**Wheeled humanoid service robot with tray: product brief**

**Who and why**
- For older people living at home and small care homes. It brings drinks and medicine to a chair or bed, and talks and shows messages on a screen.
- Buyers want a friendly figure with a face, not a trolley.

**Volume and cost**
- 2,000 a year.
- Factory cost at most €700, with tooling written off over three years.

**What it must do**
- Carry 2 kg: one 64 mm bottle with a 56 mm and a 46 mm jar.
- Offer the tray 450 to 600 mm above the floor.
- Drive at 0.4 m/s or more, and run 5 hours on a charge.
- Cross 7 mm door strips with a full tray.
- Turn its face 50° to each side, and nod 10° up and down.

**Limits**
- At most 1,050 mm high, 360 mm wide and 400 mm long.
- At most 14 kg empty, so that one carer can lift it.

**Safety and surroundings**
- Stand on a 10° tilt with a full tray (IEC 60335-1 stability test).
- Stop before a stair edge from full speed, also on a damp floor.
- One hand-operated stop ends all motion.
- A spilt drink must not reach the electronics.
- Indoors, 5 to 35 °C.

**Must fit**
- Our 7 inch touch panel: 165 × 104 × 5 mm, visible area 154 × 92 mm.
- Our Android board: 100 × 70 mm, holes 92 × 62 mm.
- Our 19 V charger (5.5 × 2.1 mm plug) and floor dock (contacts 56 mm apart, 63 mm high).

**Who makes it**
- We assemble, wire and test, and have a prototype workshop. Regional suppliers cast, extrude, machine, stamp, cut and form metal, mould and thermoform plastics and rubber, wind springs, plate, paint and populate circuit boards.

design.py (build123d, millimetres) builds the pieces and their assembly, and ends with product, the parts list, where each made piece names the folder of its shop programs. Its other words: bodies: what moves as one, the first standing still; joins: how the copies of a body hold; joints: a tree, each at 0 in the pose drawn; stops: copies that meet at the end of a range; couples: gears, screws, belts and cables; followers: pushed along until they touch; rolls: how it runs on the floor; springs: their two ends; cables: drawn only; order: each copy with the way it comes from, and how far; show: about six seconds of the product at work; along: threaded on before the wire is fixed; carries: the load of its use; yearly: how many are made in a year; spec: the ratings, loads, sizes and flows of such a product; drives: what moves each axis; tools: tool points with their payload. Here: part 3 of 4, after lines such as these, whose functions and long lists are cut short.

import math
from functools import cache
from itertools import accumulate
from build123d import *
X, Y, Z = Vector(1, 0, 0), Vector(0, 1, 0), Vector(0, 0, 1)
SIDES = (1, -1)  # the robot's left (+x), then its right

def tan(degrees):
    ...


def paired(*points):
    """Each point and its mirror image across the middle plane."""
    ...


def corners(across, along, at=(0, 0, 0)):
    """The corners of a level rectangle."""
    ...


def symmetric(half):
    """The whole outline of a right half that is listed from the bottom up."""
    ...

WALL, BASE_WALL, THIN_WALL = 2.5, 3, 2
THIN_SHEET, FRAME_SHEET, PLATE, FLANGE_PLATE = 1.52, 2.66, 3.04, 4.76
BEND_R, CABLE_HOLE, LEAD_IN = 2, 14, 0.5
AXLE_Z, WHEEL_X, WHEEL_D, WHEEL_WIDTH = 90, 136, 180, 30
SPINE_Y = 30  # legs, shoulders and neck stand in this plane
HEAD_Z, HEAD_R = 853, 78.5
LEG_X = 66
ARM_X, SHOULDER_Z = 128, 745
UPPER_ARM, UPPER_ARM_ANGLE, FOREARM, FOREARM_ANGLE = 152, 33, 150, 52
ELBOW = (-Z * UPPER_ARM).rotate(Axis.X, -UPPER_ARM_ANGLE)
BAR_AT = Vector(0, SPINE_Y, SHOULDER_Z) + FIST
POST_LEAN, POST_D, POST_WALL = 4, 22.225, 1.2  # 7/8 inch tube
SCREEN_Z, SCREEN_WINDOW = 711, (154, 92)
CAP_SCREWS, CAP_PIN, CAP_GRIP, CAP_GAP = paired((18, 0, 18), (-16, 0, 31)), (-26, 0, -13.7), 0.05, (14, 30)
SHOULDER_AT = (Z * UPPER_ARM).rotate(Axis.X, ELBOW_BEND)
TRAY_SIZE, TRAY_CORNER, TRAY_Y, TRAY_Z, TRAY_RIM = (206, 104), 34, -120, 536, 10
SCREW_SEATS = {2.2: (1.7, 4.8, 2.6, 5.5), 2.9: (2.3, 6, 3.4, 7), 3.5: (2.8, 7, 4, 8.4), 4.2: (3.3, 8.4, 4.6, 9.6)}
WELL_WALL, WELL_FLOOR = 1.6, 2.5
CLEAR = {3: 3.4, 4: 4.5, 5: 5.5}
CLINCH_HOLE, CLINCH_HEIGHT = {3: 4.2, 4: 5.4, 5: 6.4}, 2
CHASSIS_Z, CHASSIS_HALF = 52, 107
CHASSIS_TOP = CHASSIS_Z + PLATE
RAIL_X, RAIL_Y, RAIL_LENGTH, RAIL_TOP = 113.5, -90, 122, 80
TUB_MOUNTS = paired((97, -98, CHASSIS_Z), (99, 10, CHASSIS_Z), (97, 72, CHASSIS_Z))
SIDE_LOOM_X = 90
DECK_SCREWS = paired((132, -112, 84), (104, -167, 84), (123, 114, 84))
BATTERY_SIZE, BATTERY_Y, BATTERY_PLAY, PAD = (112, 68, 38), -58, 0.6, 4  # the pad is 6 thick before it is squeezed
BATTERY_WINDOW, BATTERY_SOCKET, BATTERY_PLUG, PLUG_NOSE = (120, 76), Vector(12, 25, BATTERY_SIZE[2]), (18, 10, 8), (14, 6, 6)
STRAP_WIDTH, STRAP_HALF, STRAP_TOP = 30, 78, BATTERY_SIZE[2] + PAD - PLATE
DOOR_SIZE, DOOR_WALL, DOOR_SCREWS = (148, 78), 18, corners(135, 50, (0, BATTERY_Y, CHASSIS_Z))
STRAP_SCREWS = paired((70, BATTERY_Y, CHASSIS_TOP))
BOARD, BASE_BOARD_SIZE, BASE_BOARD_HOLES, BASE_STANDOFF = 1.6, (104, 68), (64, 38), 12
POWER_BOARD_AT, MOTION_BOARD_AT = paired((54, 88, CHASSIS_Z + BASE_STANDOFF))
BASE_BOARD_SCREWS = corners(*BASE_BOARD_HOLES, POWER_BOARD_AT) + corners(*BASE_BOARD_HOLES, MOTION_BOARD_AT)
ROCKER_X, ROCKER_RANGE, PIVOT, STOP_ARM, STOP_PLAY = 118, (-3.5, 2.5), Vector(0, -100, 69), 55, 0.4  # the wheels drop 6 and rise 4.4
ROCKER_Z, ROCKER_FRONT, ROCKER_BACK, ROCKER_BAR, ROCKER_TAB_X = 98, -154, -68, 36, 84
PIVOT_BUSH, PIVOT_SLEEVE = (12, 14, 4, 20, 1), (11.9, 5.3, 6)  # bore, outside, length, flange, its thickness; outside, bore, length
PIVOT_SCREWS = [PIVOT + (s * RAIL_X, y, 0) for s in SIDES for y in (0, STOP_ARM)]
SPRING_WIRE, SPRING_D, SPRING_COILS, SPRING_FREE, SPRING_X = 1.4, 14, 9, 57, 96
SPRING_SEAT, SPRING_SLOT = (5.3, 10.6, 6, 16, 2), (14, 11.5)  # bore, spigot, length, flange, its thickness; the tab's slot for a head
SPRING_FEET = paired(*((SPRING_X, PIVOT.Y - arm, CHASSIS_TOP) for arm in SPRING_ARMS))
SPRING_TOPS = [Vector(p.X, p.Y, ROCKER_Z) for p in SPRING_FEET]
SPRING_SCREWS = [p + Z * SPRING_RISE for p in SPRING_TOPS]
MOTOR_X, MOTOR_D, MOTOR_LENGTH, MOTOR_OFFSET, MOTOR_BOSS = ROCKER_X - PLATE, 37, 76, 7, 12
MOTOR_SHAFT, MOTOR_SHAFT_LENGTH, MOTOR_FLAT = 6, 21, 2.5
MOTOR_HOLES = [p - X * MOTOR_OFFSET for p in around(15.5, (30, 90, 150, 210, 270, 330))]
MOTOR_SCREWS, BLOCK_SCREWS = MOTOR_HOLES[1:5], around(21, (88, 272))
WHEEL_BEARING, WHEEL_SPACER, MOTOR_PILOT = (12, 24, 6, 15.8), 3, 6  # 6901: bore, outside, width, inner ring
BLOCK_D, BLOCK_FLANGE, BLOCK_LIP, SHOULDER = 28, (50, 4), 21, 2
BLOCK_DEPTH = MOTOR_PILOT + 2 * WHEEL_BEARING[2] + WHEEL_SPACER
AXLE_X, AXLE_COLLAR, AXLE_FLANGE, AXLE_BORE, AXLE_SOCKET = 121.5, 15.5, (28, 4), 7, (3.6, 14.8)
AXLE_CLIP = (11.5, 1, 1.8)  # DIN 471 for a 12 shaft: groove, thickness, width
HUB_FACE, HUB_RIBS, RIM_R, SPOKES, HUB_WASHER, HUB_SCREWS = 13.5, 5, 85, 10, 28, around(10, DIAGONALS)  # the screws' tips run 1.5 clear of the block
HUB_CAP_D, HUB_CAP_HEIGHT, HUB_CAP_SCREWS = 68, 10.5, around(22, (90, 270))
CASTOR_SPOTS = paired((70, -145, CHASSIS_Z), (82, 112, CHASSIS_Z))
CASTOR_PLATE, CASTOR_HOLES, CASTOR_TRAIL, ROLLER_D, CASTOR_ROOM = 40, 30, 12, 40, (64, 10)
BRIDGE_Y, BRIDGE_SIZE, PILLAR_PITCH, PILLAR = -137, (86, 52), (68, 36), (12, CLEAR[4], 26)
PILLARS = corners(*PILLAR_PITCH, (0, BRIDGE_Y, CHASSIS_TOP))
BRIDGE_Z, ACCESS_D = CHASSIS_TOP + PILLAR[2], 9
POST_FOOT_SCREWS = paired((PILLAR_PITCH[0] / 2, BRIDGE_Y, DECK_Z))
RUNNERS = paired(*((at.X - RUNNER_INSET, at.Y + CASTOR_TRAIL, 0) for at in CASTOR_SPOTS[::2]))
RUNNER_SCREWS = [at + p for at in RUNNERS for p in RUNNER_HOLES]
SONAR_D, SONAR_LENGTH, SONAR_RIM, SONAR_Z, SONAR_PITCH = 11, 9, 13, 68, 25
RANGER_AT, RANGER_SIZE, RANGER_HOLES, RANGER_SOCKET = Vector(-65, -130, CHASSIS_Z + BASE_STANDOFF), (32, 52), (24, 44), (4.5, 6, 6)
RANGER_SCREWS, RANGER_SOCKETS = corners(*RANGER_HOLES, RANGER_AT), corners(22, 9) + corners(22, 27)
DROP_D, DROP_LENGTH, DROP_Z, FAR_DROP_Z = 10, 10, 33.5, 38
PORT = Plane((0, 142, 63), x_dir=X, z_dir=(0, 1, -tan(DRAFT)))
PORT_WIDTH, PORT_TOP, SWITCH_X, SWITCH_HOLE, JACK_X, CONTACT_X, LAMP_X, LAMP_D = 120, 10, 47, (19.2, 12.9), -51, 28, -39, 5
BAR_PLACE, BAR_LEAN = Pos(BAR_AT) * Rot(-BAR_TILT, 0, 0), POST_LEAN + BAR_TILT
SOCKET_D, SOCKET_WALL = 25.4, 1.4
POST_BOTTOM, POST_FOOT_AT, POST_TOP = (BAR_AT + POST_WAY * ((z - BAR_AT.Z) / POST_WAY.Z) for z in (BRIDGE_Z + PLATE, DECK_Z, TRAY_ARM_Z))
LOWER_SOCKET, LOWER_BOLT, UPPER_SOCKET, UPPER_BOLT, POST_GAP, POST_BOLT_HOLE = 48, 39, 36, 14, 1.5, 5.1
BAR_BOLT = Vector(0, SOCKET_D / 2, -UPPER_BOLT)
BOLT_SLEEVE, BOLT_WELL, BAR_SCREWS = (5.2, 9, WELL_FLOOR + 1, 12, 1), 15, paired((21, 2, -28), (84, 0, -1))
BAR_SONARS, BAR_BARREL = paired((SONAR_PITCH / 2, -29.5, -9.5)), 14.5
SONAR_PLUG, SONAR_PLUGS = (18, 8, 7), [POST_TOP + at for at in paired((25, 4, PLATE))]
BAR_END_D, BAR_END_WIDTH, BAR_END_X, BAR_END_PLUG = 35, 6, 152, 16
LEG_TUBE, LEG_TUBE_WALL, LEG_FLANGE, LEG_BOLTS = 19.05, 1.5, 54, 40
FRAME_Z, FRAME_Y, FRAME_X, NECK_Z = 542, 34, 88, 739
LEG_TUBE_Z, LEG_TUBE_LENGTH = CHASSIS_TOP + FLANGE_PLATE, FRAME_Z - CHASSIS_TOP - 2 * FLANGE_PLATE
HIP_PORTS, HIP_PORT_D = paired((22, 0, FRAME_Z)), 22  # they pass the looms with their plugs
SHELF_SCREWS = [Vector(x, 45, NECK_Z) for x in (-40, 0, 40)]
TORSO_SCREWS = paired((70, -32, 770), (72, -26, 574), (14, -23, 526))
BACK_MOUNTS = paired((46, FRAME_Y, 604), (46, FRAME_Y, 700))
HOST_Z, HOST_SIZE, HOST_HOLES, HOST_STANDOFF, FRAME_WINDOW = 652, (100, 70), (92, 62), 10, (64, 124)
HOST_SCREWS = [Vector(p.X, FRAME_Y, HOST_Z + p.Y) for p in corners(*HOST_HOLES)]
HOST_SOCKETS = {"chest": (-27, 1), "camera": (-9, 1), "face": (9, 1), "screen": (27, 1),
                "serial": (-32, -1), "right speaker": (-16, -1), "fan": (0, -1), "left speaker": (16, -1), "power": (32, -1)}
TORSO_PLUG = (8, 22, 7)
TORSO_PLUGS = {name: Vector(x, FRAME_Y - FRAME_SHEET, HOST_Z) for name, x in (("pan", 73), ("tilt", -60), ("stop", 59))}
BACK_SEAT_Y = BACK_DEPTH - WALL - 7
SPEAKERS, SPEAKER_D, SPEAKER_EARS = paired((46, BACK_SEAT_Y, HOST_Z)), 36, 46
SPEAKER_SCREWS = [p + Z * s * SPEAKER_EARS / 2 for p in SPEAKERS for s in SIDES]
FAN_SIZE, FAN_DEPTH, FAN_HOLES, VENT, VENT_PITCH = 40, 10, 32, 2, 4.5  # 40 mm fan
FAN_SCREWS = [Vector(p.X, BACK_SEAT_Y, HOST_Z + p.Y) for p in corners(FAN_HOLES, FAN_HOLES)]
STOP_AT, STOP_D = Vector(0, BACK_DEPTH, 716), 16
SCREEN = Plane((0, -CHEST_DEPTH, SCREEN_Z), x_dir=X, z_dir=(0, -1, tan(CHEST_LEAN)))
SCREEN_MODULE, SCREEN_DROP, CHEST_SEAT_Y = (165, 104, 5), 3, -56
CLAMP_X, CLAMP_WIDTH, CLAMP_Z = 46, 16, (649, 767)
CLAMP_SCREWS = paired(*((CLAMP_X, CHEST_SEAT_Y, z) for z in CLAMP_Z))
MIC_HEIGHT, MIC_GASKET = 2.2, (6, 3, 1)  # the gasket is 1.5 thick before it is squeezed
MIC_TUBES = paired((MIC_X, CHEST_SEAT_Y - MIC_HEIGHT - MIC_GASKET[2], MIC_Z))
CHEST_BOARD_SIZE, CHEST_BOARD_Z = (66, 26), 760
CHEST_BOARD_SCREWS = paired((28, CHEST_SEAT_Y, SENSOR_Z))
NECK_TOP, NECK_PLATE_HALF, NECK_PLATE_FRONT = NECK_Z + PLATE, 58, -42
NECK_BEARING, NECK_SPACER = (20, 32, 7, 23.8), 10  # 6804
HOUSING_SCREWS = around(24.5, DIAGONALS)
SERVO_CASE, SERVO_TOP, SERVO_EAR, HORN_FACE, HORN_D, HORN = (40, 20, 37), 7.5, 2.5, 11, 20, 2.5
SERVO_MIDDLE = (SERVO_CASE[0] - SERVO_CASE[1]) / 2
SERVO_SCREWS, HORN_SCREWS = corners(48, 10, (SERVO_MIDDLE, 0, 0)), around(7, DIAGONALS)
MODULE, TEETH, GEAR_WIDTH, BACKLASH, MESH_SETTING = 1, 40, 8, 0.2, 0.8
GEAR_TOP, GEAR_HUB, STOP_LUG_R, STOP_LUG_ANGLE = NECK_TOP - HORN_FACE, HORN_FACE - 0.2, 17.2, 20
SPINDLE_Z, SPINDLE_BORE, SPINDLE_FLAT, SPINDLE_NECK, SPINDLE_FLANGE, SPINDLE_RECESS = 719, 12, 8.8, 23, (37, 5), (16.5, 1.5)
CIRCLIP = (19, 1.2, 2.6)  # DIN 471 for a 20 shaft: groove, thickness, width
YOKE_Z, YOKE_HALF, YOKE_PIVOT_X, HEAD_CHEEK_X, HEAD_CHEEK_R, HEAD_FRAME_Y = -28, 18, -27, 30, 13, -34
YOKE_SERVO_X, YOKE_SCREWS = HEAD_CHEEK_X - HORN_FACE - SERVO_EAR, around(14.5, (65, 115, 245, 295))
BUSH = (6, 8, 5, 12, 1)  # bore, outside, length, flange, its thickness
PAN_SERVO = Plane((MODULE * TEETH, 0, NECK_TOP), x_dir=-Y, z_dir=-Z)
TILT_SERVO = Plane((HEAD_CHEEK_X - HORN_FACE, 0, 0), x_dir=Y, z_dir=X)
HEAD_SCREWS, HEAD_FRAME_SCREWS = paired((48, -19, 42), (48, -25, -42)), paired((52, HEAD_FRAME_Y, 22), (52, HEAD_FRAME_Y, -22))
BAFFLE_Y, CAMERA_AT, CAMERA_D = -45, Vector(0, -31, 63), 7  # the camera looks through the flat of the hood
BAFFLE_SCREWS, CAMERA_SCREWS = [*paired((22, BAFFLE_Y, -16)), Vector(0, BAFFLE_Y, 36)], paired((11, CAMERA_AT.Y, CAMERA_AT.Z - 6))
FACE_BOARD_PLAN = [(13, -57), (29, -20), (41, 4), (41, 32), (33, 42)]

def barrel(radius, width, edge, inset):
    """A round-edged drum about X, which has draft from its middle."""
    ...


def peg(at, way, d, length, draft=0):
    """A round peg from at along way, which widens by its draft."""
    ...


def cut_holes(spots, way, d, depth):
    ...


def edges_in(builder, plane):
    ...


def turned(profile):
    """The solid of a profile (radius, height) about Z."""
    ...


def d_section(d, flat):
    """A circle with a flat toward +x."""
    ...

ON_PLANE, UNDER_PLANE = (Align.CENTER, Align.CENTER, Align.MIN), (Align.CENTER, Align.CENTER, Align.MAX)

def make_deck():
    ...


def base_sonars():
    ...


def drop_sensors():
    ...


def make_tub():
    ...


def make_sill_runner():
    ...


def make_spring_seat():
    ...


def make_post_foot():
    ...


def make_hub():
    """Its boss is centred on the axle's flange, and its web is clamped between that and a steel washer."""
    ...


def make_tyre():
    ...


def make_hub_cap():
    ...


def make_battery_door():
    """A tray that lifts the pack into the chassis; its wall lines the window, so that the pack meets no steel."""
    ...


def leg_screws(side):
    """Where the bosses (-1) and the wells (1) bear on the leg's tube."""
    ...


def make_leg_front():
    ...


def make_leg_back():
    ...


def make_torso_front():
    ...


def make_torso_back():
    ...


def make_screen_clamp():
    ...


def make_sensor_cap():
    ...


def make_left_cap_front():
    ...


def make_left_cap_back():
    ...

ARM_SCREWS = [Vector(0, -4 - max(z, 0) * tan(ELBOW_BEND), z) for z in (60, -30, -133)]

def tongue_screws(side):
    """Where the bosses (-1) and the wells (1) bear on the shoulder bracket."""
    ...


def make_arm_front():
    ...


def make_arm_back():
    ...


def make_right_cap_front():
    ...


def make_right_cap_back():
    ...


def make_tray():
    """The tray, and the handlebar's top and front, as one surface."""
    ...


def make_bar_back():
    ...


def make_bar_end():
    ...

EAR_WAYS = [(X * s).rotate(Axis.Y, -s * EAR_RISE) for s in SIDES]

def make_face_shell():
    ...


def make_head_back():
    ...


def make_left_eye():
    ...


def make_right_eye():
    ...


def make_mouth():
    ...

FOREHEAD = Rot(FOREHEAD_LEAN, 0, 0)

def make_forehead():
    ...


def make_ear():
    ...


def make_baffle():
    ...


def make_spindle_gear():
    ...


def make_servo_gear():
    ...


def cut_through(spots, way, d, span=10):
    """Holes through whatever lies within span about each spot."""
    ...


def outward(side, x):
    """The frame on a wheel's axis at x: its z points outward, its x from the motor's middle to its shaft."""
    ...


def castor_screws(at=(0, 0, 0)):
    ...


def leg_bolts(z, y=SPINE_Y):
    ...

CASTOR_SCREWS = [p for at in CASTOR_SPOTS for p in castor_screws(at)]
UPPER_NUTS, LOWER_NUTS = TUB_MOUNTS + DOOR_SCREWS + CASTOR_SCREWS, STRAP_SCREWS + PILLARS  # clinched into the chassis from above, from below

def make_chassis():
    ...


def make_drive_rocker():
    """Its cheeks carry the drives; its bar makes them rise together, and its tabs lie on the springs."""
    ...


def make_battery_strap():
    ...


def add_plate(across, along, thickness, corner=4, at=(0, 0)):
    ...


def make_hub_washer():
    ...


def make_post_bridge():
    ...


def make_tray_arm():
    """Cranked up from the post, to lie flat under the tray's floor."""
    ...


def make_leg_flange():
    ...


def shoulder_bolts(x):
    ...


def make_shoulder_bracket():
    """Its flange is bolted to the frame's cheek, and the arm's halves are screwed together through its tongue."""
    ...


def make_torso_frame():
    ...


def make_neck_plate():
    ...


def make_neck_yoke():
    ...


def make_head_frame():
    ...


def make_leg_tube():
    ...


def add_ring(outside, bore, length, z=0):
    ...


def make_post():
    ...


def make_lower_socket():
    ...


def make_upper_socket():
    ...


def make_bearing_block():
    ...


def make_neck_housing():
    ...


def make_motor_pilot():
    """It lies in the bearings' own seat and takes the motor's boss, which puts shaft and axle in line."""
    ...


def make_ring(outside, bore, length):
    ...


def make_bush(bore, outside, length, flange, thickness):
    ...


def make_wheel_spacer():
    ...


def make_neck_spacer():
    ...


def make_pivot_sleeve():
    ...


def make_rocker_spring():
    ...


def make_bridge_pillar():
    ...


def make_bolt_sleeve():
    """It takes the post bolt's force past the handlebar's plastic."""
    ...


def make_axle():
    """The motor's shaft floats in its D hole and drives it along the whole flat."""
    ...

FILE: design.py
# Along the spindle from its lower end: top of the circlip's groove, end of the flat, shoulder, top
SPINDLE_STEPS = (GEAR_TOP - GEAR_WIDTH - SPINDLE_Z, NECK_TOP + 0.1 - SPINDLE_Z, NECK_TOP + 2 * NECK_BEARING[2] + NECK_SPACER - SPINDLE_Z, HEAD_Z + YOKE_Z - SPINDLE_Z)


def make_spindle():
    groove, flat_end, shoulder, top = SPINDLE_STEPS
    r, bore, neck, rim, under = NECK_BEARING[0] / 2, SPINDLE_BORE / 2, SPINDLE_NECK / 2, SPINDLE_FLANGE[0] / 2, top - SPINDLE_FLANGE[1]  # journal 20 k6
    recess = SPINDLE_RECESS[0] / 2  # for the grommet's lip
    with BuildPart() as spindle:
        add(turned([(bore, 0), (r - LEAD_IN, 0), (r, LEAD_IN), (r, groove - CIRCLIP[1] - 0.1), (CIRCLIP[0] / 2, groove - CIRCLIP[1] - 0.1), (CIRCLIP[0] / 2, groove),
                    (r, groove), (r, shoulder), (neck, shoulder), (neck, under), (rim, under), (rim, top),
                    (recess, top), (recess, top - SPINDLE_RECESS[1]), (bore, top - SPINDLE_RECESS[1])]))
        with Locations((SPINDLE_FLAT + 2, 0, 0)):
            Box(4, 2 * r, flat_end, align=ON_PLANE, mode=Mode.SUBTRACT)
        cut_holes([p + Z * under for p in YOKE_SCREWS], Z, 3, SPINDLE_FLANGE[1])
    return spindle.part


TILT_PIN = (9, HEAD_CHEEK_X + YOKE_PIVOT_X - BUSH[4] - 0.7, BUSH[0] - 0.05, 8)  # head, its height, journal, length


def make_tilt_pin():
    head, height, journal, length = TILT_PIN
    return turned([(1.5, 0), (head / 2, 0), (head / 2, height), (journal / 2, height), (journal / 2, length - LEAD_IN), (journal / 2 - LEAD_IN, length), (1.5, length)])


# ---------------------------------------------------------------- Circuit boards

def oblong(across, along):
    return symmetric([(across / 2, -along / 2), (across / 2, along / 2)])


# Outline and holes of each
BASE_BOARD = oblong(*BASE_BOARD_SIZE), [(p.X, p.Y) for p in corners(*BASE_BOARD_HOLES)]
CHEST_BOARD = oblong(*CHEST_BOARD_SIZE), [(p.X, p.Z - CHEST_BOARD_Z) for p in CHEST_BOARD_SCREWS]
FACE_BOARD = symmetric(FACE_BOARD_PLAN), [(p.X, p.Z) for p in BAFFLE_SCREWS]


def bare_board(outline, holes):
    with BuildPart() as board:
        with BuildSketch():
            Polygon(*outline, align=None)
            with Locations(holes):
                Circle(1.6, mode=Mode.SUBTRACT)
        extrude(amount=BOARD)
    return board.part


def make_power_board():
    return bare_board(*BASE_BOARD)


def make_motion_board():
    return bare_board(*BASE_BOARD)


def make_chest_board():
    return bare_board(*CHEST_BOARD)


def make_face_board():
    return bare_board(*FACE_BOARD)


# ---------------------------------------------------------------- Standard parts

PAN_HEADS = {2.2: (4.2, 1.8), 2.9: (5.5, 2.4), 3: (5.6, 2.4), 3.5: (6.7, 2.9), 4: (8, 3.1), 4.2: (8, 3.5)}
CAP_HEADS = {3: (5.5, 2.5), 4: (7, 3), 5: (8.5, 4)}


@cache
def make_pan_screw(d, length):
    """ISO 7045, or a pointed thread-forming screw with the same head."""
    head, height = PAN_HEADS[d]
    point = 0.8 * d if d in SCREW_SEATS else 0.12 * d
    with BuildPart() as screw:
        add(turned([(0, -length), (d / 2 - min(point, 0.4 * d), -length), (d / 2, point - length), (d / 2, 0), (head / 2, 0), (head / 2, height / 2), (head * 0.32, height), (0, height)]))
        with BuildSketch(Plane.XY.offset(height)):
            Rectangle(0.9 * d, 0.25 * d)
            Rectangle(0.25 * d, 0.9 * d)
        extrude(amount=-0.55 * height, mode=Mode.SUBTRACT)
    return screw.part


def cut_key_socket(top, key, depth):
    with BuildSketch(Plane.XY.offset(top)) as socket:
        RegularPolygon(key / 2, 6, major_radius=False)
    extrude(socket.sketch, -depth, mode=Mode.SUBTRACT)


@cache
def make_cap_screw(d, length):
    """ISO 4762."""
    head, key = CAP_HEADS[d]
    with BuildPart() as screw:
        Cylinder(d / 2, length, align=UNDER_PLANE)
        Cylinder(head / 2, d, align=ON_PLANE)
        cut_key_socket(d, key, 0.55 * d)
    return screw.part


@cache
def make_nut(d, flats, height):
    with BuildPart() as nut:
        with BuildSketch():
            RegularPolygon(flats / 2, 6, major_radius=False)
            Circle(d / 2, mode=Mode.SUBTRACT)
        extrude(amount=height)
    return nut.part


@cache
def make_lock_nut(d, flats, height, overall):
    """ISO 7040."""
    with BuildPart() as nut:
        add(make_nut(d, flats, height))
        add_ring(0.88 * flats, d, overall - height, height)
    return nut.part


@cache
def make_clinch_nut(d):
    with BuildPart() as nut:
        add_ring({3: 6.3, 4: 7.9, 5: 8.7}[d], d, min(d / 2, CLINCH_HEIGHT))
        add_ring(CLINCH_HOLE[d], d, 0.9, -0.9)
    return nut.part


def make_bearing_ring(bearing, outer):
    # Balls and seals are drawn as part of the outer ring
    bore, outside, width, shoulder = bearing
    with BuildPart() as ring:
        add_ring(*((outside, shoulder + 0.1) if outer else (shoulder, bore)), width)
        chamfer(ring.edges().filter_by(GeomType.CIRCLE).group_by(SortBy.RADIUS)[-1 if outer else 0], 0.3)
    return ring.part


def make_circlip(groove, thickness, width):
    with BuildPart() as clip:
        add_ring(groove + 2 * width, groove, thickness)
        with Locations((groove / 2, 0, 0)):
            Box(8, width, 4, mode=Mode.SUBTRACT)
    return clip.part


def make_grommet(hole, grip):
    r = hole / 2
    return turned([(r - 0.9, -grip - 1), (r, -grip - 1), (r + 0.7, -grip), (r, -grip), (r, 0), (r + 1.5, 0), (r + 1.5, 1.2), (r, 1.2), (r - 0.9, 0.4)])


# ---------------------------------------------------------------- Bought units

def make_gearmotor():
    with BuildPart() as motor:
        add([peg(-X * MOTOR_OFFSET, -Z, MOTOR_D, 24), peg(-X * MOTOR_OFFSET, -Z, MOTOR_D - 2, MOTOR_LENGTH - 12), peg(-X * MOTOR_OFFSET, -Z, MOTOR_D - 5, MOTOR_LENGTH)])
        Cylinder(MOTOR_BOSS / 2, 6, align=ON_PLANE)
        cut_holes([Z * 6], -Z, MOTOR_SHAFT + 0.06, 16)
        cut_holes(MOTOR_HOLES, -Z, 3, 6)
    return motor.part


def make_gearmotor_shaft():
    with BuildPart() as shaft:
        Cylinder(MOTOR_SHAFT / 2, 19.8)
        extrude(d_section(MOTOR_SHAFT, MOTOR_FLAT), MOTOR_SHAFT_LENGTH)
    return shaft.part


def make_servo():
    with BuildPart() as servo:
        with BuildSketch(Plane.XY.offset(SERVO_TOP)):
            with Locations((SERVO_MIDDLE, 0)):
                RectangleRounded(*SERVO_CASE[:2], 1.5)
        extrude(amount=-SERVO_CASE[2])
        with Locations((SERVO_MIDDLE, 0, 0)):
            Box(54, 19, SERVO_EAR, align=UNDER_PLANE)
        cut_through(SERVO_SCREWS, Z, CLEAR[3])
        cut_holes([Z * SERVO_TOP], -Z, 6.06, 8)
    return servo.part


def make_servo_horn():
    with BuildPart() as horn:
        add([peg(Z * HORN_FACE, -Z, HORN_D, HORN), peg(Z * HORN_FACE, -Z, 6, HORN_FACE + 0.4)])
        cut_holes([p + Z * HORN_FACE for p in HORN_SCREWS], -Z, 3, HORN)
    return horn.part


def make_castor_plate():
    with BuildPart() as plate:
        with BuildSketch():
            RectangleRounded(CASTOR_PLATE, CASTOR_PLATE, 4)
        extrude(amount=-2)
        add_ring(26, 10.1, 4, -6)
        cut_through(castor_screws(), Z, CLEAR[4])
    return plate.part


ROLLER_AT = Vector(0, CASTOR_TRAIL, ROLLER_D / 2 - CHASSIS_Z)


def make_castor_fork():
    with BuildPart() as fork:
        with BuildSketch(Plane.YZ) as cheek:
            Polygon((-10, -6.05), (ROLLER_AT.Y - 5, ROLLER_AT.Z - 6), (ROLLER_AT.Y + 7, ROLLER_AT.Z - 6), (12, -6.05), align=None)
            fillet(cheek.vertices().group_by(Axis.Y)[0], 5)
        extrude(amount=10.5, both=True)
        with Locations((0, 0, -9)):
            Box(16.4, 60, 50, align=UNDER_PLANE, mode=Mode.SUBTRACT)
        add([peg(-Z * 6.05, -Z, 28, 2.95), peg(-Z * 2.1, -Z, 10, 5), peg(ROLLER_AT - X * 10, X, 5, 20)])
    return fork.part


def make_castor_roller():
    with BuildPart() as roller:
        add(barrel(ROLLER_D / 2, 16, 4, 0))
        cut_through([(0, 0, 0)], X, 5.1, 20)
    return roller.part


def make_block(across, along, height, corner):
    """The battery's foam pad, and a mated pair of plugs."""
    with BuildPart() as block:
        add_plate(across, along, height, corner)
    return block.part


def make_battery():
    with BuildPart() as battery:
        add_plate(*BATTERY_SIZE, 6)
        fillet(edges_in(battery, Plane.XY), 2)
        with Locations(BATTERY_SOCKET):
            Box(*PLUG_NOSE, align=UNDER_PLANE, mode=Mode.SUBTRACT)
    return battery.part


def make_battery_plug():
    with BuildPart() as plug:
        add_plate(*BATTERY_PLUG, 2)
        Box(PLUG_NOSE[0] + 0.04, PLUG_NOSE[1] + 0.04, PLUG_NOSE[2], align=UNDER_PLANE)  # it holds by friction
    return plug.part


def make_screen():
    with BuildPart() as screen:
        with Locations((0, -SCREEN_DROP, -WALL)):
            Box(*SCREEN_MODULE, align=UNDER_PLANE)
        with BuildSketch(Plane.XY.offset(-WALL)):
            with Locations((0, 0.3)):
                RectangleRounded(SCREEN_WINDOW[0] - 0.4, SCREEN_WINDOW[1] - 0.7, 1)
        extrude(amount=WALL - 1)
    return screen.part


def make_host_board():
    with BuildPart() as host:
        add_plate(*HOST_SIZE, BOARD, 3)
        cut_through(corners(*HOST_HOLES), Z, 3.2)
        with Locations((0, 0, BOARD)):
            Box(28, 28, 3, align=ON_PLANE)  # processor and heat sink
            with GridLocations(4.4, 0, 7, 1):
                Box(1.4, 28, 10, align=ON_PLANE)
            with Locations([(x, row * (HOST_SIZE[1] / 2 - 3)) for x, row in HOST_SOCKETS.values()]):
                Box(13, 6, 6, align=ON_PLANE)
    return host.part


def make_speaker():
    with BuildPart() as speaker:
        add(turned([(0, 2), (SPEAKER_D / 2 - 2, 6.9), (SPEAKER_D / 2, 6.9), (SPEAKER_D / 2, -1.5), (10, -4), (10, -11), (0, -11)]))
        with BuildSketch():
            SlotCenterToCenter(SPEAKER_EARS, 8)
        extrude(amount=-1.5)
        cut_through(paired((SPEAKER_EARS / 2, 0, 0)), Z, CLEAR[3])
    return speaker.part


def make_fan():
    with BuildPart() as fan:
        add_plate(FAN_SIZE, FAN_SIZE, FAN_DEPTH)
        cut_holes([(0, 0, 0)], Z, FAN_SIZE - 2, FAN_DEPTH)
        cut_holes(corners(FAN_HOLES, FAN_HOLES), Z, CLEAR[3], FAN_DEPTH)
        Cylinder(10, FAN_DEPTH, align=ON_PLANE)
        with PolarLocations(14.5, 4, 45):
            Box(10, 2.5, 2, align=ON_PLANE)
        with Locations(Z * 6):
            with PolarLocations(13, 7):
                Box(9, 8, 0.8, rotation=(35, 0, 0))
    return fan.part


def make_camera():
    with BuildPart() as camera:
        add_plate(28, 13, BOARD, 2, (0, CAMERA_SCREWS[0].Z + 3 - CAMERA_AT.Z))
        Cylinder(CAMERA_D / 2, 15, align=ON_PLANE)
        cut_through([(p.X, p.Z - CAMERA_AT.Z, 0) for p in CAMERA_SCREWS], Z, SCREW_SEATS[2.2][2])
    return camera.part


def make_sonar():
    return turned([(0, -SONAR_LENGTH + 1), (SONAR_D / 2 - 0.05, -SONAR_LENGTH + 1), (SONAR_D / 2 - 0.05, 0), (SONAR_RIM / 2, 0), (SONAR_RIM / 2, 1), (4.5, 1), (4, 0.3), (0, 0.3)])


def make_sonar_controller():
    with BuildPart() as controller:
        add_plate(*RANGER_SIZE, BOARD, 2)
        cut_through(corners(*RANGER_HOLES), Z, 3.2)
        with Locations(Z * BOARD):  # a keyed socket for the bus, and one for each transducer
            Box(RANGER_SOCKET[0], 2 * RANGER_SOCKET[1], RANGER_SOCKET[2], align=ON_PLANE)
            with Locations(RANGER_SOCKETS):
                Box(*RANGER_SOCKET, align=ON_PLANE)
    return controller.part


def make_drop_sensor():
    r = DROP_D / 2 - 0.05
    return turned([(0, 1 - DROP_LENGTH), (r, 1 - DROP_LENGTH), (r, 0), (r + 1, 0), (r + 1, 0.8), (0, 0.8)])


def make_rocker_switch():
    with BuildPart() as switch:
        Box(19, 12.7, 11, align=UNDER_PLANE)
        Box(7.8, 4.8, 17.1, align=UNDER_PLANE)
        Box(21, 15, 2, align=ON_PLANE)
        with BuildSketch(Plane.XZ):
            Polygon((-8.3, 2), (8.3, 2), (8.3, 5.1), (-8.3, 3.1), align=None)
        extrude(amount=5, both=True)
    return switch.part


def make_jack():
    return turned([(0, -13), (3.25, -13), (3.25, -8), (4, -8), (4, 0), (5, 0), (5, 2), (2.8, 2), (2.8, -7), (1, -7), (1, 0), (0, 0)])  # 5.5 x 2.1 barrel


def make_charge_lamp():
    r = LAMP_D / 2
    return turned([(0, -10), (r, -10), (r, 0), (r + 1, 0), (r + 1, 1), (1.5, 1), (1, 2.5), (0, 2.5)])


def make_dock_contact():
    return turned([(0, -10), (2, -10), (2, 0), (6, 0), (6, 3), (4.5, 4.5), (0, 4.5)])


def make_stop_button():
    return turned([(0, -28), (7, -28), (7, -12), (STOP_D / 2, -12), (STOP_D / 2, 0), (11, 0), (11, 4), (6, 4), (6, 10), (15, 10), (15, 15), (11, 18.5), (0, 20)])


# The bottles on the tray: place, radius, height to the shoulder and to the cap, the cap's radius and height
DRINK, LARGE_JAR, SMALL_JAR = ((-1, -138), 32, 126, 169, 23, 18), ((-63, -113), 28, 72, 82, 24, 19), ((64, -118), 23, 48, 56, 17.5, 16)
DRINK_RINGS, JAR_FLUTES = range(20, 48, 7), 30


def make_bottle(sizes, rings=()):
    _, r, shoulder, neck, cap_r, _ = sizes
    with BuildPart() as bottle:
        add(turned([(0, 0), (r, 0), (r, shoulder), (cap_r - 3, neck), (cap_r - 3, neck + 10), (0, neck + 10)]))
        fillet(bottle.edges().filter_by(GeomType.CIRCLE).group_by(SortBy.RADIUS)[-1], 6)
        for z in rings:
            add(turned([(r + 1, z - 3), (r + 1, z + 3), (r - 1, z)]), mode=Mode.SUBTRACT)
    return bottle.part


def make_bottle_cap(sizes, flutes=0):
    *_, neck, r, height = sizes
    with BuildPart() as cap:
        add(turned([(r - 3, neck), (r, neck), (r, neck + height), (0, neck + height), (0, neck + 10), (r - 3, neck + 10)]))
        fillet(cap.edges().filter_by(GeomType.CIRCLE).sort_by(Axis.Z)[-1], 2)
        if flutes:
            with Locations((0, 0, neck + height / 2)), PolarLocations(r, flutes):
                Box(1.2, 1.6, height, mode=Mode.SUBTRACT)
    return cap.part


# ---------------------------------------------------------------- Places

BODY, HEAD, TRAY = Pos(0, SPINE_Y, 0), Pos(0, SPINE_Y, HEAD_Z), Pos(0, TRAY_Y, TRAY_Z)
SHOULDERS = [Pos(s * ARM_X, SPINE_Y, SHOULDER_Z) * Rot(-UPPER_ARM_ANGLE, 0, 0) for s in SIDES]
ARMS = [Pos(Vector(s * ARM_X, SPINE_Y, SHOULDER_Z) + ELBOW) * Rot(-FOREARM_ANGLE, 0, 0) for s in SIDES]
LEGS = [Pos(s * LEG_X, SPINE_Y, 0) for s in SIDES]
CASTORS = [Pos(at) for at in CASTOR_SPOTS]
LOWER_POST, UPPER_POST = (Pos(at) * Rot(POST_LEAN, 0, 0) for at in (POST_BOTTOM, POST_TOP))
CHEST_BOARD_PLACE = BODY * Pos(0, CHEST_SEAT_Y + BOARD, CHEST_BOARD_Z) * Rot(90, 0, 0)
FACE_BOARD_PLACE = HEAD * Pos(0, BAFFLE_Y + THIN_WALL + BOARD, 0) * Rot(90, 0, 0)
WHEEL_BEARINGS = [Z * MOTOR_PILOT, Z * (BLOCK_DEPTH - WHEEL_BEARING[2])]
NECK_BEARINGS = [Z * NECK_TOP, Z * (NECK_TOP + NECK_BEARING[2] + NECK_SPACER)]
BATTERY = Pos(0, BATTERY_Y, CHASSIS_Z)
GROMMETS = [Pos(POST_BOTTOM - Z * PLATE) * Rot(180, 0, 0), Pos(POST_TOP + Z * PLATE), HEAD * Pos(Z * (YOKE_Z + PLATE))]


def facing(spots, way, lift=0, frame=Pos()):
    """Places at the spots of a frame, lifted along way, with their z along it."""
    return [frame * Location(Plane(Vector(at) + way * lift, z_dir=way)) for at in spots]


def sideways(spots, lift=0):
    """The same, each facing away from the middle plane."""
    return [place for at in spots for place in facing([at], X * math.copysign(1, at.X), lift)]


def both_sides(x, spots=((0, 0, 0),)):
    """Places on the left, then on the right wheel's axis."""
    return [outward(s, x).location * Pos(at) for s in SIDES for at in spots]


if __name__ == "__main__":
    pan, cap, clinch, nut = make_pan_screw, make_cap_screw, make_clinch_nut, make_nut
    one = cache(lambda make, *sizes: make(*sizes))
    flip, port, pan_servo, tilt_servo = Rot(180, 0, 0), PORT.location, BODY * PAN_SERVO.location, HEAD * TILT_SERVO.location
    assembly = Compound(children=[
        Pos() * make_chassis(),  # Chassis-1
        *[p * clinch(4) for p in facing(UPPER_NUTS, Z, PLATE) + facing(LOWER_NUTS, -Z, PLATE)],  # Chassis nut
        *[p * flip * clinch(5) for p in sideways(PIVOT_SCREWS, -PLATE)],  # Pivot nut
        *[p * one(make_pivot_sleeve) for p in sideways(PIVOT_SCREWS)],  # Pivot sleeve
        *[p * cap(5, 12) for p in sideways(PIVOT_SCREWS, PIVOT_SLEEVE[2])],  # Pivot screw
        Pos() * make_drive_rocker(),  # Drive rocker-1
        *[p * one(make_bush, *PIVOT_BUSH) for p in sideways(PIVOT_SCREWS[::2], MOTOR_X - RAIL_X - PIVOT_BUSH[4])],  # Pivot bush
        *[p * clinch(5) for p in facing(SPRING_FEET, -Z, PLATE)],  # Spring nut
        *[p * one(make_spring_seat) for p in facing(SPRING_TOPS, -Z) + facing(SPRING_FEET, Z)],  # Spring seat
        *[p * one(make_rocker_spring) for p in facing(SPRING_FEET, Z, SPRING_SEAT[4])],  # Rocker spring
        *[p * cap(5, 55) for p in facing(SPRING_SCREWS, Z)],  # Spring screw
        *[p * nut(5, 8, 2.5) for p in facing(SPRING_FEET, -Z, PLATE + CLINCH_HEIGHT)],  # Spring lock nut
        *[p * flip * clinch(3) for p in both_sides(MOTOR_X, BLOCK_SCREWS)],  # Block nut
        *[p * one(make_ring, CLINCH_HOLE[3], 3, BASE_STANDOFF) for p in facing(BASE_BOARD_SCREWS + RANGER_SCREWS, Z, -BASE_STANDOFF)],  # Base standoff
        *[p * one(make_bearing_block) for p in both_sides(ROCKER_X)],  # Bearing block
        *[p * one(make_bearing_ring, WHEEL_BEARING, True) for p in both_sides(ROCKER_X, WHEEL_BEARINGS)],  # Wheel bearing outer
        *[p * one(make_bearing_ring, WHEEL_BEARING, False) for p in both_sides(ROCKER_X, WHEEL_BEARINGS)],  # Wheel bearing inner
        *[p * one(make_wheel_spacer) for p in both_sides(ROCKER_X + MOTOR_PILOT + WHEEL_BEARING[2])],  # Wheel spacer
        *[p * one(make_motor_pilot) for p in both_sides(ROCKER_X)],  # Motor pilot
        *[p * cap(3, 10) for p in both_sides(ROCKER_X + BLOCK_FLANGE[1], BLOCK_SCREWS)],  # Block screw
        *[p * one(make_axle) for p in both_sides(AXLE_X)],  # Axle
        *[p * one(make_circlip, *AXLE_CLIP) for p in both_sides(ROCKER_X + MOTOR_PILOT - AXLE_CLIP[1] - 0.05)],  # Axle circlip
        *[p * one(make_gearmotor) for p in both_sides(MOTOR_X)],  # Gearmotor
        *[p * one(make_gearmotor_shaft) for p in both_sides(MOTOR_X)],  # Gearmotor shaft
        *[p * cap(3, 10) for p in both_sides(ROCKER_X + BLOCK_FLANGE[1], MOTOR_SCREWS)],  # Motor screw
        *[p * one(make_hub) for p in both_sides(WHEEL_X)],  # Hub
        *[p * one(make_tyre) for p in both_sides(WHEEL_X)],  # Tyre
        *[p * one(make_hub_washer) for p in both_sides(WHEEL_X + HUB_FACE)],  # Hub washer
        *[p * pan(4, 10) for p in both_sides(WHEEL_X + HUB_FACE + PLATE, HUB_SCREWS)],  # Hub screw
        *[p * one(make_hub_cap) for p in both_sides(WHEEL_X + HUB_FACE)],  # Hub cap
        *[p * pan(2.9, 9.5) for p in both_sides(WHEEL_X + HUB_FACE + WELL_FLOOR, HUB_CAP_SCREWS)],  # Hub cap screw
        *[p * one(make_castor_plate) for p in CASTORS],  # Castor plate
        *[p * one(make_castor_fork) for p in CASTORS],  # Castor fork
        *[p * Pos(ROLLER_AT) * one(make_castor_roller) for p in CASTORS],  # Castor roller
        *[p * pan(4, 8) for p in facing(CASTOR_SCREWS, -Z, 2)],  # Castor screw
        *[Pos(at) * one(make_bridge_pillar) for at in PILLARS],  # Bridge pillar
        Pos(0, BRIDGE_Y, BRIDGE_Z) * make_post_bridge(),  # Post bridge-1
        LOWER_POST * make_lower_socket(),  # Lower socket-1
        *[p * cap(4, 35) for p in facing(PILLARS, Z, PILLAR[2] + PLATE)],  # Bridge screw
        BATTERY * make_battery(),  # Battery-1
        BATTERY * Pos(BATTERY_SOCKET) * make_battery_plug(),  # Battery plug-1
        BATTERY * Pos(0, 0, BATTERY_SIZE[2]) * make_block(BATTERY_SIZE[0] - 12, STRAP_WIDTH, PAD, 2),  # Battery pad-1
        BATTERY * Pos(0, 0, PLATE) * make_battery_strap(),  # Battery strap-1
        *[p * pan(4, 8) for p in facing(STRAP_SCREWS, Z, THIN_SHEET)],  # Strap screw
        BATTERY * make_battery_door(),  # Battery door-1
        *[p * pan(4, 8) for p in facing(DOOR_SCREWS, -Z, WALL)],  # Door screw
        Pos(POWER_BOARD_AT) * make_power_board(),  # Power board-1
        Pos(MOTION_BOARD_AT) * make_motion_board(),  # Motion board-1
        Pos(RANGER_AT) * make_sonar_controller(),  # Sonar controller-1
        *[p * pan(3, 6) for p in facing(BASE_BOARD_SCREWS + RANGER_SCREWS, Z, BOARD)],  # Board screw
        Pos() * make_deck(),  # Deck-1
        Pos() * make_tub(),  # Tub-1
        *[p * pan(4, 8) for p in facing(TUB_MOUNTS, -Z, WELL_FLOOR)],  # Tub screw
        *[Pos(at) * one(make_sill_runner) for at in RUNNERS],  # Sill runner
        *[p * pan(2.9, 9.5) for p in facing(RUNNER_SCREWS, -Z, WALL)],  # Runner screw
        *[p * pan(3.5, 13) for p in facing(DECK_SCREWS, -Z, WELL_FLOOR)],  # Deck screw
        *[p * one(make_sonar) for p in [Location(Plane(at, z_dir=way)) for at, way in base_sonars()] + facing(BAR_SONARS, -Y, 0, BAR_PLACE)],  # Sonar
        *[Pos(at) * one(make_block, *SONAR_PLUG, 1) for at in SONAR_PLUGS],  # Sonar plug
        *[Location(Plane(at, z_dir=way)) * one(make_drop_sensor) for at, way in drop_sensors()],  # Drop sensor
        port * Pos(SWITCH_X, 0) * make_rocker_switch(),  # Main switch-1
        port * Pos(JACK_X, 0) * make_jack(),  # Charging jack-1
        port * Pos(JACK_X, 0, -BASE_WALL) * flip * nut(8, 13, 4),  # Jack nut-1
        port * Pos(LAMP_X, 0) * make_charge_lamp(),  # Charge lamp-1
        *[port * Pos(s * CONTACT_X, 0) * one(make_dock_contact) for s in SIDES],  # Dock contact
        *[port * Pos(s * CONTACT_X, 0, -BASE_WALL) * flip * nut(4, 7, 3.2) for s in SIDES],  # Contact nut
        *[p * Pos(0, 0, LEG_TUBE_Z) * one(make_leg_tube) for p in LEGS],  # Leg tube
        *[p * Pos(0, 0, z) * one(make_leg_flange) for p in LEGS for z in (CHASSIS_TOP, FRAME_Z - FLANGE_PLATE)],  # Leg flange
        *[p * cap(5, 8) for p in facing(leg_bolts(CHASSIS_Z), -Z) + facing(leg_bolts(FRAME_Z), Z, FRAME_SHEET)],  # Leg bolt
        *[p * one(make_grommet, HIP_PORT_D, FRAME_SHEET) for p in facing(HIP_PORTS, Z, FRAME_SHEET, BODY)],  # Hip grommet
        *[p * one(make_grommet, CABLE_HOLE, PLATE) for p in GROMMETS],  # Grommet
        *[p * one(make_leg_front) for p in LEGS],  # Leg front
        *[p * one(make_leg_back) for p in LEGS],  # Leg back
        *[p * pan(3.5, 32) for leg in LEGS for p in facing(leg_screws(1), Y, WELL_FLOOR, leg)],  # Leg screw
        BODY * make_torso_frame(),  # Torso frame-1
        *[p * clinch(4) for p in facing(BACK_MOUNTS, -Y, FRAME_SHEET, BODY)],  # Frame nut
        *[p * clinch(4) for at in shoulder_bolts(FRAME_X) for p in facing([at], -X * at.X / FRAME_X, FRAME_SHEET, BODY)],  # Shoulder nut
        *[p * one(make_ring, CLINCH_HOLE[3], 3, HOST_STANDOFF) for p in facing(HOST_SCREWS, -Y, 0, BODY)],  # Host standoff
        BODY * Pos(0, FRAME_Y - HOST_STANDOFF, HOST_Z) * Rot(90, 0, 0) * make_host_board(),  # Host computer-1
        *[p * pan(3, 6) for p in facing(HOST_SCREWS, -Y, HOST_STANDOFF + BOARD, BODY)],  # Host screw

        *[BODY * Pos(at) * Rot(90, 0, 0) * one(make_block, *TORSO_PLUG, 1) for at in TORSO_PLUGS.values()],  # Torso plug
        BODY * make_torso_front(),  # Torso front-1
        BODY * SCREEN.location * make_screen(),  # Screen-1
        *[BODY * Pos(s * CLAMP_X, 0) * one(make_screen_clamp) for s in SIDES],  # Screen clamp
        BODY * make_sensor_cap(),  # Sensor cap-1
        *[p * one(make_ring, *MIC_GASKET) for p in facing(MIC_TUBES, Y, 0, BODY)],  # Microphone gasket
        CHEST_BOARD_PLACE * make_chest_board(),  # Chest board-1
        *[p * pan(2.9, 9.5) for p in facing(CLAMP_SCREWS, Y, THIN_WALL, BODY) + facing(CHEST_BOARD_SCREWS, Y, BOARD, BODY)],  # Chest screw
        BODY * make_torso_back(),  # Torso back-1
        *[BODY * Location(Plane(at, x_dir=Z, z_dir=Y)) * one(make_speaker) for at in SPEAKERS],  # Speaker
        *[p * pan(2.9, 8) for p in facing(SPEAKER_SCREWS, -Y, 1.5, BODY)],  # Speaker screw
        BODY * Pos(0, BACK_SEAT_Y, HOST_Z) * Rot(90, 0, 0) * make_fan(),  # Fan-1
        *[p * pan(2.9, 16) for p in facing(FAN_SCREWS, -Y, FAN_DEPTH, BODY)],  # Fan screw
        facing([STOP_AT], Y, 0, BODY)[0] * make_stop_button(),  # Stop button-1
        facing([STOP_AT], -Y, WALL, BODY)[0] * nut(STOP_D, 19, 3),  # Stop button nut-1
        *[p * pan(4, 8) for p in facing(BACK_MOUNTS, Y, WELL_FLOOR, BODY)],  # Back screw
        *[p * pan(4.2, 13) for p in facing(TORSO_SCREWS, Y, WELL_FLOOR, BODY)],  # Torso screw
        LOWER_POST * Pos(0, 0, POST_GAP) * make_post(),  # Post-1
        Pos(POST_FOOT_AT) * make_post_foot(),  # Post foot-1
        *[p * pan(2.9, 9.5) for p in facing(POST_FOOT_SCREWS, -Z, BASE_WALL)],  # Foot screw
        UPPER_POST * make_upper_socket(),  # Upper socket-1
        Pos(POST_TOP) * make_tray_arm(),  # Tray arm-1
        facing([BAR_BOLT], -Y, -BOLT_SLEEVE[2], UPPER_POST)[0] * make_bolt_sleeve(),  # Bolt sleeve-1
        *[p * cap(5, 35) for p in facing([Z * LOWER_BOLT], X, SOCKET_D / 2, LOWER_POST) + facing([BAR_BOLT], Y, BOLT_SLEEVE[2], UPPER_POST)],  # Post bolt
        *[p * make_lock_nut(5, 8, 4.7, 6.2) for p in facing([Z * LOWER_BOLT], -X, SOCKET_D / 2, LOWER_POST) + facing([BAR_BOLT], -Y, SOCKET_D, UPPER_POST)],  # Post nut
        BAR_PLACE * make_tray(),  # Tray-1
        BAR_PLACE * make_bar_back(),  # Handlebar back-1
        *[p * pan(2.9, 9.5) for p in facing(BAR_SCREWS, Y, WELL_FLOOR, BAR_PLACE)],  # Handlebar screw
        *[p * one(make_bar_end) for s in SIDES for p in facing([BAR_AT], X * s, BAR_END_X)],  # Bar end
        *[p * Pos(SHOULDER_AT) * Rot(0, 180 * k, 0) * one(make_shoulder_bracket) for k, p in enumerate(ARMS)],  # Shoulder bracket
        *[p * pan(4, 8) for at in shoulder_bolts(FRAME_X) for p in facing([at], X * at.X / FRAME_X, PLATE, BODY)],  # Shoulder screw
        *[p * one(make_arm_front) for p in ARMS],  # Arm front
        *[p * one(make_arm_back) for p in ARMS],  # Arm back
        *[p * pan(2.9, 9.5) for arm in ARMS for p in facing(ARM_SCREWS, Y, WELL_FLOOR, arm)],  # Arm screw
        *[p * pan(2.9, 16) for arm in ARMS for p in facing(tongue_screws(1), Y, WELL_FLOOR, arm)],  # Bracket screw
        SHOULDERS[0] * make_left_cap_front(),  # Left shoulder cap front-1
        SHOULDERS[0] * make_left_cap_back(),  # Left shoulder cap back-1
        SHOULDERS[1] * make_right_cap_front(),  # Right shoulder cap front-1
        SHOULDERS[1] * make_right_cap_back(),  # Right shoulder cap back-1
        *[p * pan(2.9, 9.5) for k, shoulder in enumerate(SHOULDERS) for p in facing(CAP_SCREWS[k::2], Y, WELL_FLOOR, shoulder)],  # Shoulder cap screw
        BODY * make_neck_plate(),  # Neck plate-1
        *[p * clinch(4) for p in facing(SHELF_SCREWS, Z, PLATE, BODY)],  # Neck plate nut
        *[p * cap(4, 8) for p in facing(SHELF_SCREWS, -Z, FRAME_SHEET, BODY)],  # Neck plate screw
        BODY * Pos(0, 0, NECK_TOP) * make_neck_housing(),  # Neck housing-1
        *[p * cap(3, 8) for p in facing(HOUSING_SCREWS, -Z, -NECK_Z, BODY)],  # Housing screw
        *[BODY * Pos(at) * one(make_bearing_ring, NECK_BEARING, True) for at in NECK_BEARINGS],  # Neck bearing outer
        *[BODY * Pos(at) * one(make_bearing_ring, NECK_BEARING, False) for at in NECK_BEARINGS],  # Neck bearing inner
        BODY * Pos(0, 0, NECK_TOP + NECK_BEARING[2]) * make_neck_spacer(),  # Neck spacer-1
        BODY * Pos(0, 0, SPINDLE_Z) * make_spindle(),  # Spindle-1
        BODY * Pos(0, 0, GEAR_TOP) * make_spindle_gear(),  # Spindle gear-1
        BODY * Pos(0, 0, GEAR_TOP - GEAR_WIDTH - CIRCLIP[1] - 0.05) * make_circlip(*CIRCLIP),  # Circlip-1
        *[p * one(make_servo) for p in (pan_servo, tilt_servo)],  # Servo
        *[p * one(make_servo_horn) for p in (pan_servo, tilt_servo)],  # Servo horn
        *[p * pan(3, 6) for p in facing(SERVO_SCREWS, -Z, SERVO_EAR, pan_servo) + facing(SERVO_SCREWS, Z, 0, tilt_servo)],  # Servo screw
        BODY * Pos(MODULE * TEETH, 0, GEAR_TOP) * make_servo_gear(),  # Servo gear-1
        *[p * pan(3, 5) for p in facing(HORN_SCREWS, Z, HORN_FACE + THIN_WALL, pan_servo)],  # Gear screw
        HEAD * make_neck_yoke(),  # Neck yoke-1
        *[p * cap(3, 8) for p in facing(YOKE_SCREWS, Z, YOKE_Z + PLATE, HEAD)],  # Yoke screw
        facing([X * YOKE_PIVOT_X], X, -BUSH[4], HEAD)[0] * make_bush(*BUSH),  # Tilt bush-1
        facing([-X * HEAD_CHEEK_X], X, 0, HEAD)[0] * make_tilt_pin(),  # Tilt pin-1
        facing([-X * HEAD_CHEEK_X], -X, THIN_SHEET, HEAD)[0] * pan(3, 8),  # Pin screw-1
        HEAD * make_head_frame(),  # Head frame-1
        *[p * pan(3, 4) for p in facing(HORN_SCREWS, Z, HORN_FACE + THIN_SHEET, tilt_servo)],  # Horn screw
        HEAD * make_face_shell(),  # Face shell-1
        HEAD * make_head_back(),  # Head back-1
        HEAD * FOREHEAD * make_forehead(),  # Forehead window-1
        HEAD * make_left_eye(),  # Left eye lens-1
        HEAD * make_right_eye(),  # Right eye lens-1
        HEAD * make_mouth(),  # Mouth lens-1
        *[HEAD * Location(Plane((0, 0, 0), z_dir=way)) * one(make_ear) for way in EAR_WAYS],  # Ear
        HEAD * make_baffle(),  # Light baffle-1
        FACE_BOARD_PLACE * make_face_board(),  # Face board-1
        *[p * pan(2.9, 16) for p in facing(BAFFLE_SCREWS, Y, THIN_WALL + BOARD, HEAD)],  # Baffle screw
        HEAD * Pos(CAMERA_AT + Y * BOARD) * Rot(90, 0, 0) * make_camera(),  # Camera-1
        *[p * pan(2.2, 6.5) for p in facing(CAMERA_SCREWS, Y, BOARD, HEAD)],  # Camera screw
        *[p * pan(2.9, 9.5) for p in facing(HEAD_FRAME_SCREWS, Y, THIN_SHEET, HEAD) + facing(HEAD_SCREWS, Y, WELL_FLOOR, HEAD)],  # Head screw
        Pos(*DRINK[0], TRAY_Z) * make_bottle(DRINK, DRINK_RINGS),  # Drink bottle-1
        Pos(*DRINK[0], TRAY_Z) * make_bottle_cap(DRINK),  # Drink cap-1
        Pos(*LARGE_JAR[0], TRAY_Z) * make_bottle(LARGE_JAR),  # Large jar-1
        Pos(*LARGE_JAR[0], TRAY_Z) * make_bottle_cap(LARGE_JAR, JAR_FLUTES),  # Large jar cap-1
        Pos(*SMALL_JAR[0], TRAY_Z) * make_bottle(SMALL_JAR),  # Small jar-1
        Pos(*SMALL_JAR[0], TRAY_Z) * make_bottle_cap(SMALL_JAR),  # Small jar cap-1
    ])


# ---------------------------------------------------------------- Harness

# Leads that share a loom lie on one line, plugs and ties are left out, and a lead of several cores is one cable

# The keyed sockets of each board, from its middle
POWER_SOCKETS = {"battery": (-43, -28), "switch": (-8, -28), "motion": (-46, 2), "status": (-42, 29.5), "stop": (-47, 15), "earth": (-43.5, 23),
                 "host": (43, -29), "lamp": (-18, 29.5), "jack": (36, 29), "dock": (46, 29)}
MOTION_SOCKETS = {"power": (45, -21), "status": (42, 29.5), "host": (-47.5, 17), "pan": (-47, 3), "tilt": (-47, -10), "sonars": (22, 29),
                  "left motor": (14, -28), "right motor": (-17, -28), "left encoder": (47, 2), "right encoder": (-42, -29.5),
                  **{f"drop {k}": (11 * k - 48, 29.5) for k in range(1, 6)}}
LOOM_Z, ARCH_Z, SIDE_LOOM_Z, RANGER_LOOM_Z = 99, 95, 78, 87  # under the deck, over the boards, beside the battery, over the sonars' controller
POWER = {name: POWER_BOARD_AT + (*at, BOARD) for name, at in POWER_SOCKETS.items()}
MOTION = {name: MOTION_BOARD_AT + (*at, BOARD) for name, at in MOTION_SOCKETS.items()}


def spot(frame, *at):
    return (frame * Pos(*at)).position


def lead(d, colour, *runs):
    """A cable along runs of (body, corners), bent to 3.3 diameters at each corner."""
    route = [(body, Vector(p)) for body, points in runs for p in points]
    ways = [(b - a).normalized() for (_, a), (_, b) in zip(route, route[1:])]
    through = [[*route[0], ways[0]]]
    for (body, at), before, after in zip(route[1:], ways, ways[1:]):
        set_back = max(3.3 * d * tan(before.get_angle(after) / 2), d)
        through += [[body, at - before * set_back, before], [body, at + after * set_back, after]]
    return {"d": d, "finish": f"{colour} rubber", "through": through + [[*route[-1], ways[-1]]]}


def fixed(d, colour, *points):
    return lead(d, colour, ("base", points))


def twin(apart, *points):
    """A red and a black wire side by side."""
    return [fixed(1.2, colour, *(Vector(p) + apart * s * 0.65 for p in points)) for s, colour in zip(SIDES, ("red", "black"))]


def out_of(socket):
    return [socket, (socket.X, socket.Y, ARCH_Z)]


def plugged(d, colour, socket, *points):
    """A lead from a socket of the base's boards."""
    return fixed(d, colour, *out_of(socket), *points)


def forward(s):
    """Between the motors, over the battery's corner and along its side, under the rocker's bar."""
    return [(s * 30, 36, LOOM_Z), (s * 30, -23, LOOM_Z), (s * 68, -26, LOOM_Z), (s * SIDE_LOOM_X, -42, SIDE_LOOM_Z), (s * SIDE_LOOM_X, -92, SIDE_LOOM_Z)]


def past_springs(s):
    """Inside the rocker's springs, and round the front of its cheek."""
    return [(s * (SPRING_X - 12), y, SIDE_LOOM_Z) for y in (-106, ROCKER_FRONT - 5)] + [(s * 108, ROCKER_FRONT - 5, SIDE_LOOM_Z)]


def to_ranger(socket):
    at = RANGER_AT + socket + Z * (BOARD + RANGER_SOCKET[2])
    return [(at.X, at.Y, RANGER_LOOM_Z), at]


def up_leg(s, lane):
    """Tied to the inner side of the leg's tube, clear of the shell screws, and through the hip's grommet."""
    x, y, port = s * (LEG_X - LEG_TUBE / 2 - 2), SPINE_Y + lane, s * (HIP_PORTS[0].X + 2)
    return [(x, 58, ARCH_Z), (x, y, ARCH_Z), (x, y, 516), (port, y, 524), (port, y, 566)]


def host_socket(name, aside=0):
    """The way into a socket of the host."""
    x, row = HOST_SOCKETS[name]
    at = spot(BODY, x + aside, FRAME_Y - HOST_STANDOFF - BOARD - 3, HOST_Z + row * HOST_SIZE[1] / 2)
    return [at + Z * row * 13, at]


def torso_plug(name, end):
    """The way into the upper (1) or lower (-1) half of an in-line plug."""
    at = spot(BODY, TORSO_PLUGS[name] + (0, -TORSO_PLUG[2] / 2, end * TORSO_PLUG[1] / 2))
    return [at + Z * end * 20, at]


def back_loop(down, up):
    """A service loop behind the frame, which lets the back stand 110 off; it comes forward through the frame's window."""
    return [spot(BODY, down, 43, 612), spot(BODY, down, 43, 544), spot(BODY, up, 43, 544), spot(BODY, up, 43, 594), spot(BODY, up, 26, 594)]


def up_spindle(x, y):
    return [spot(BODY, x, y, SPINDLE_Z - 12)], [spot(HEAD, x, y, YOKE_Z + 11)]
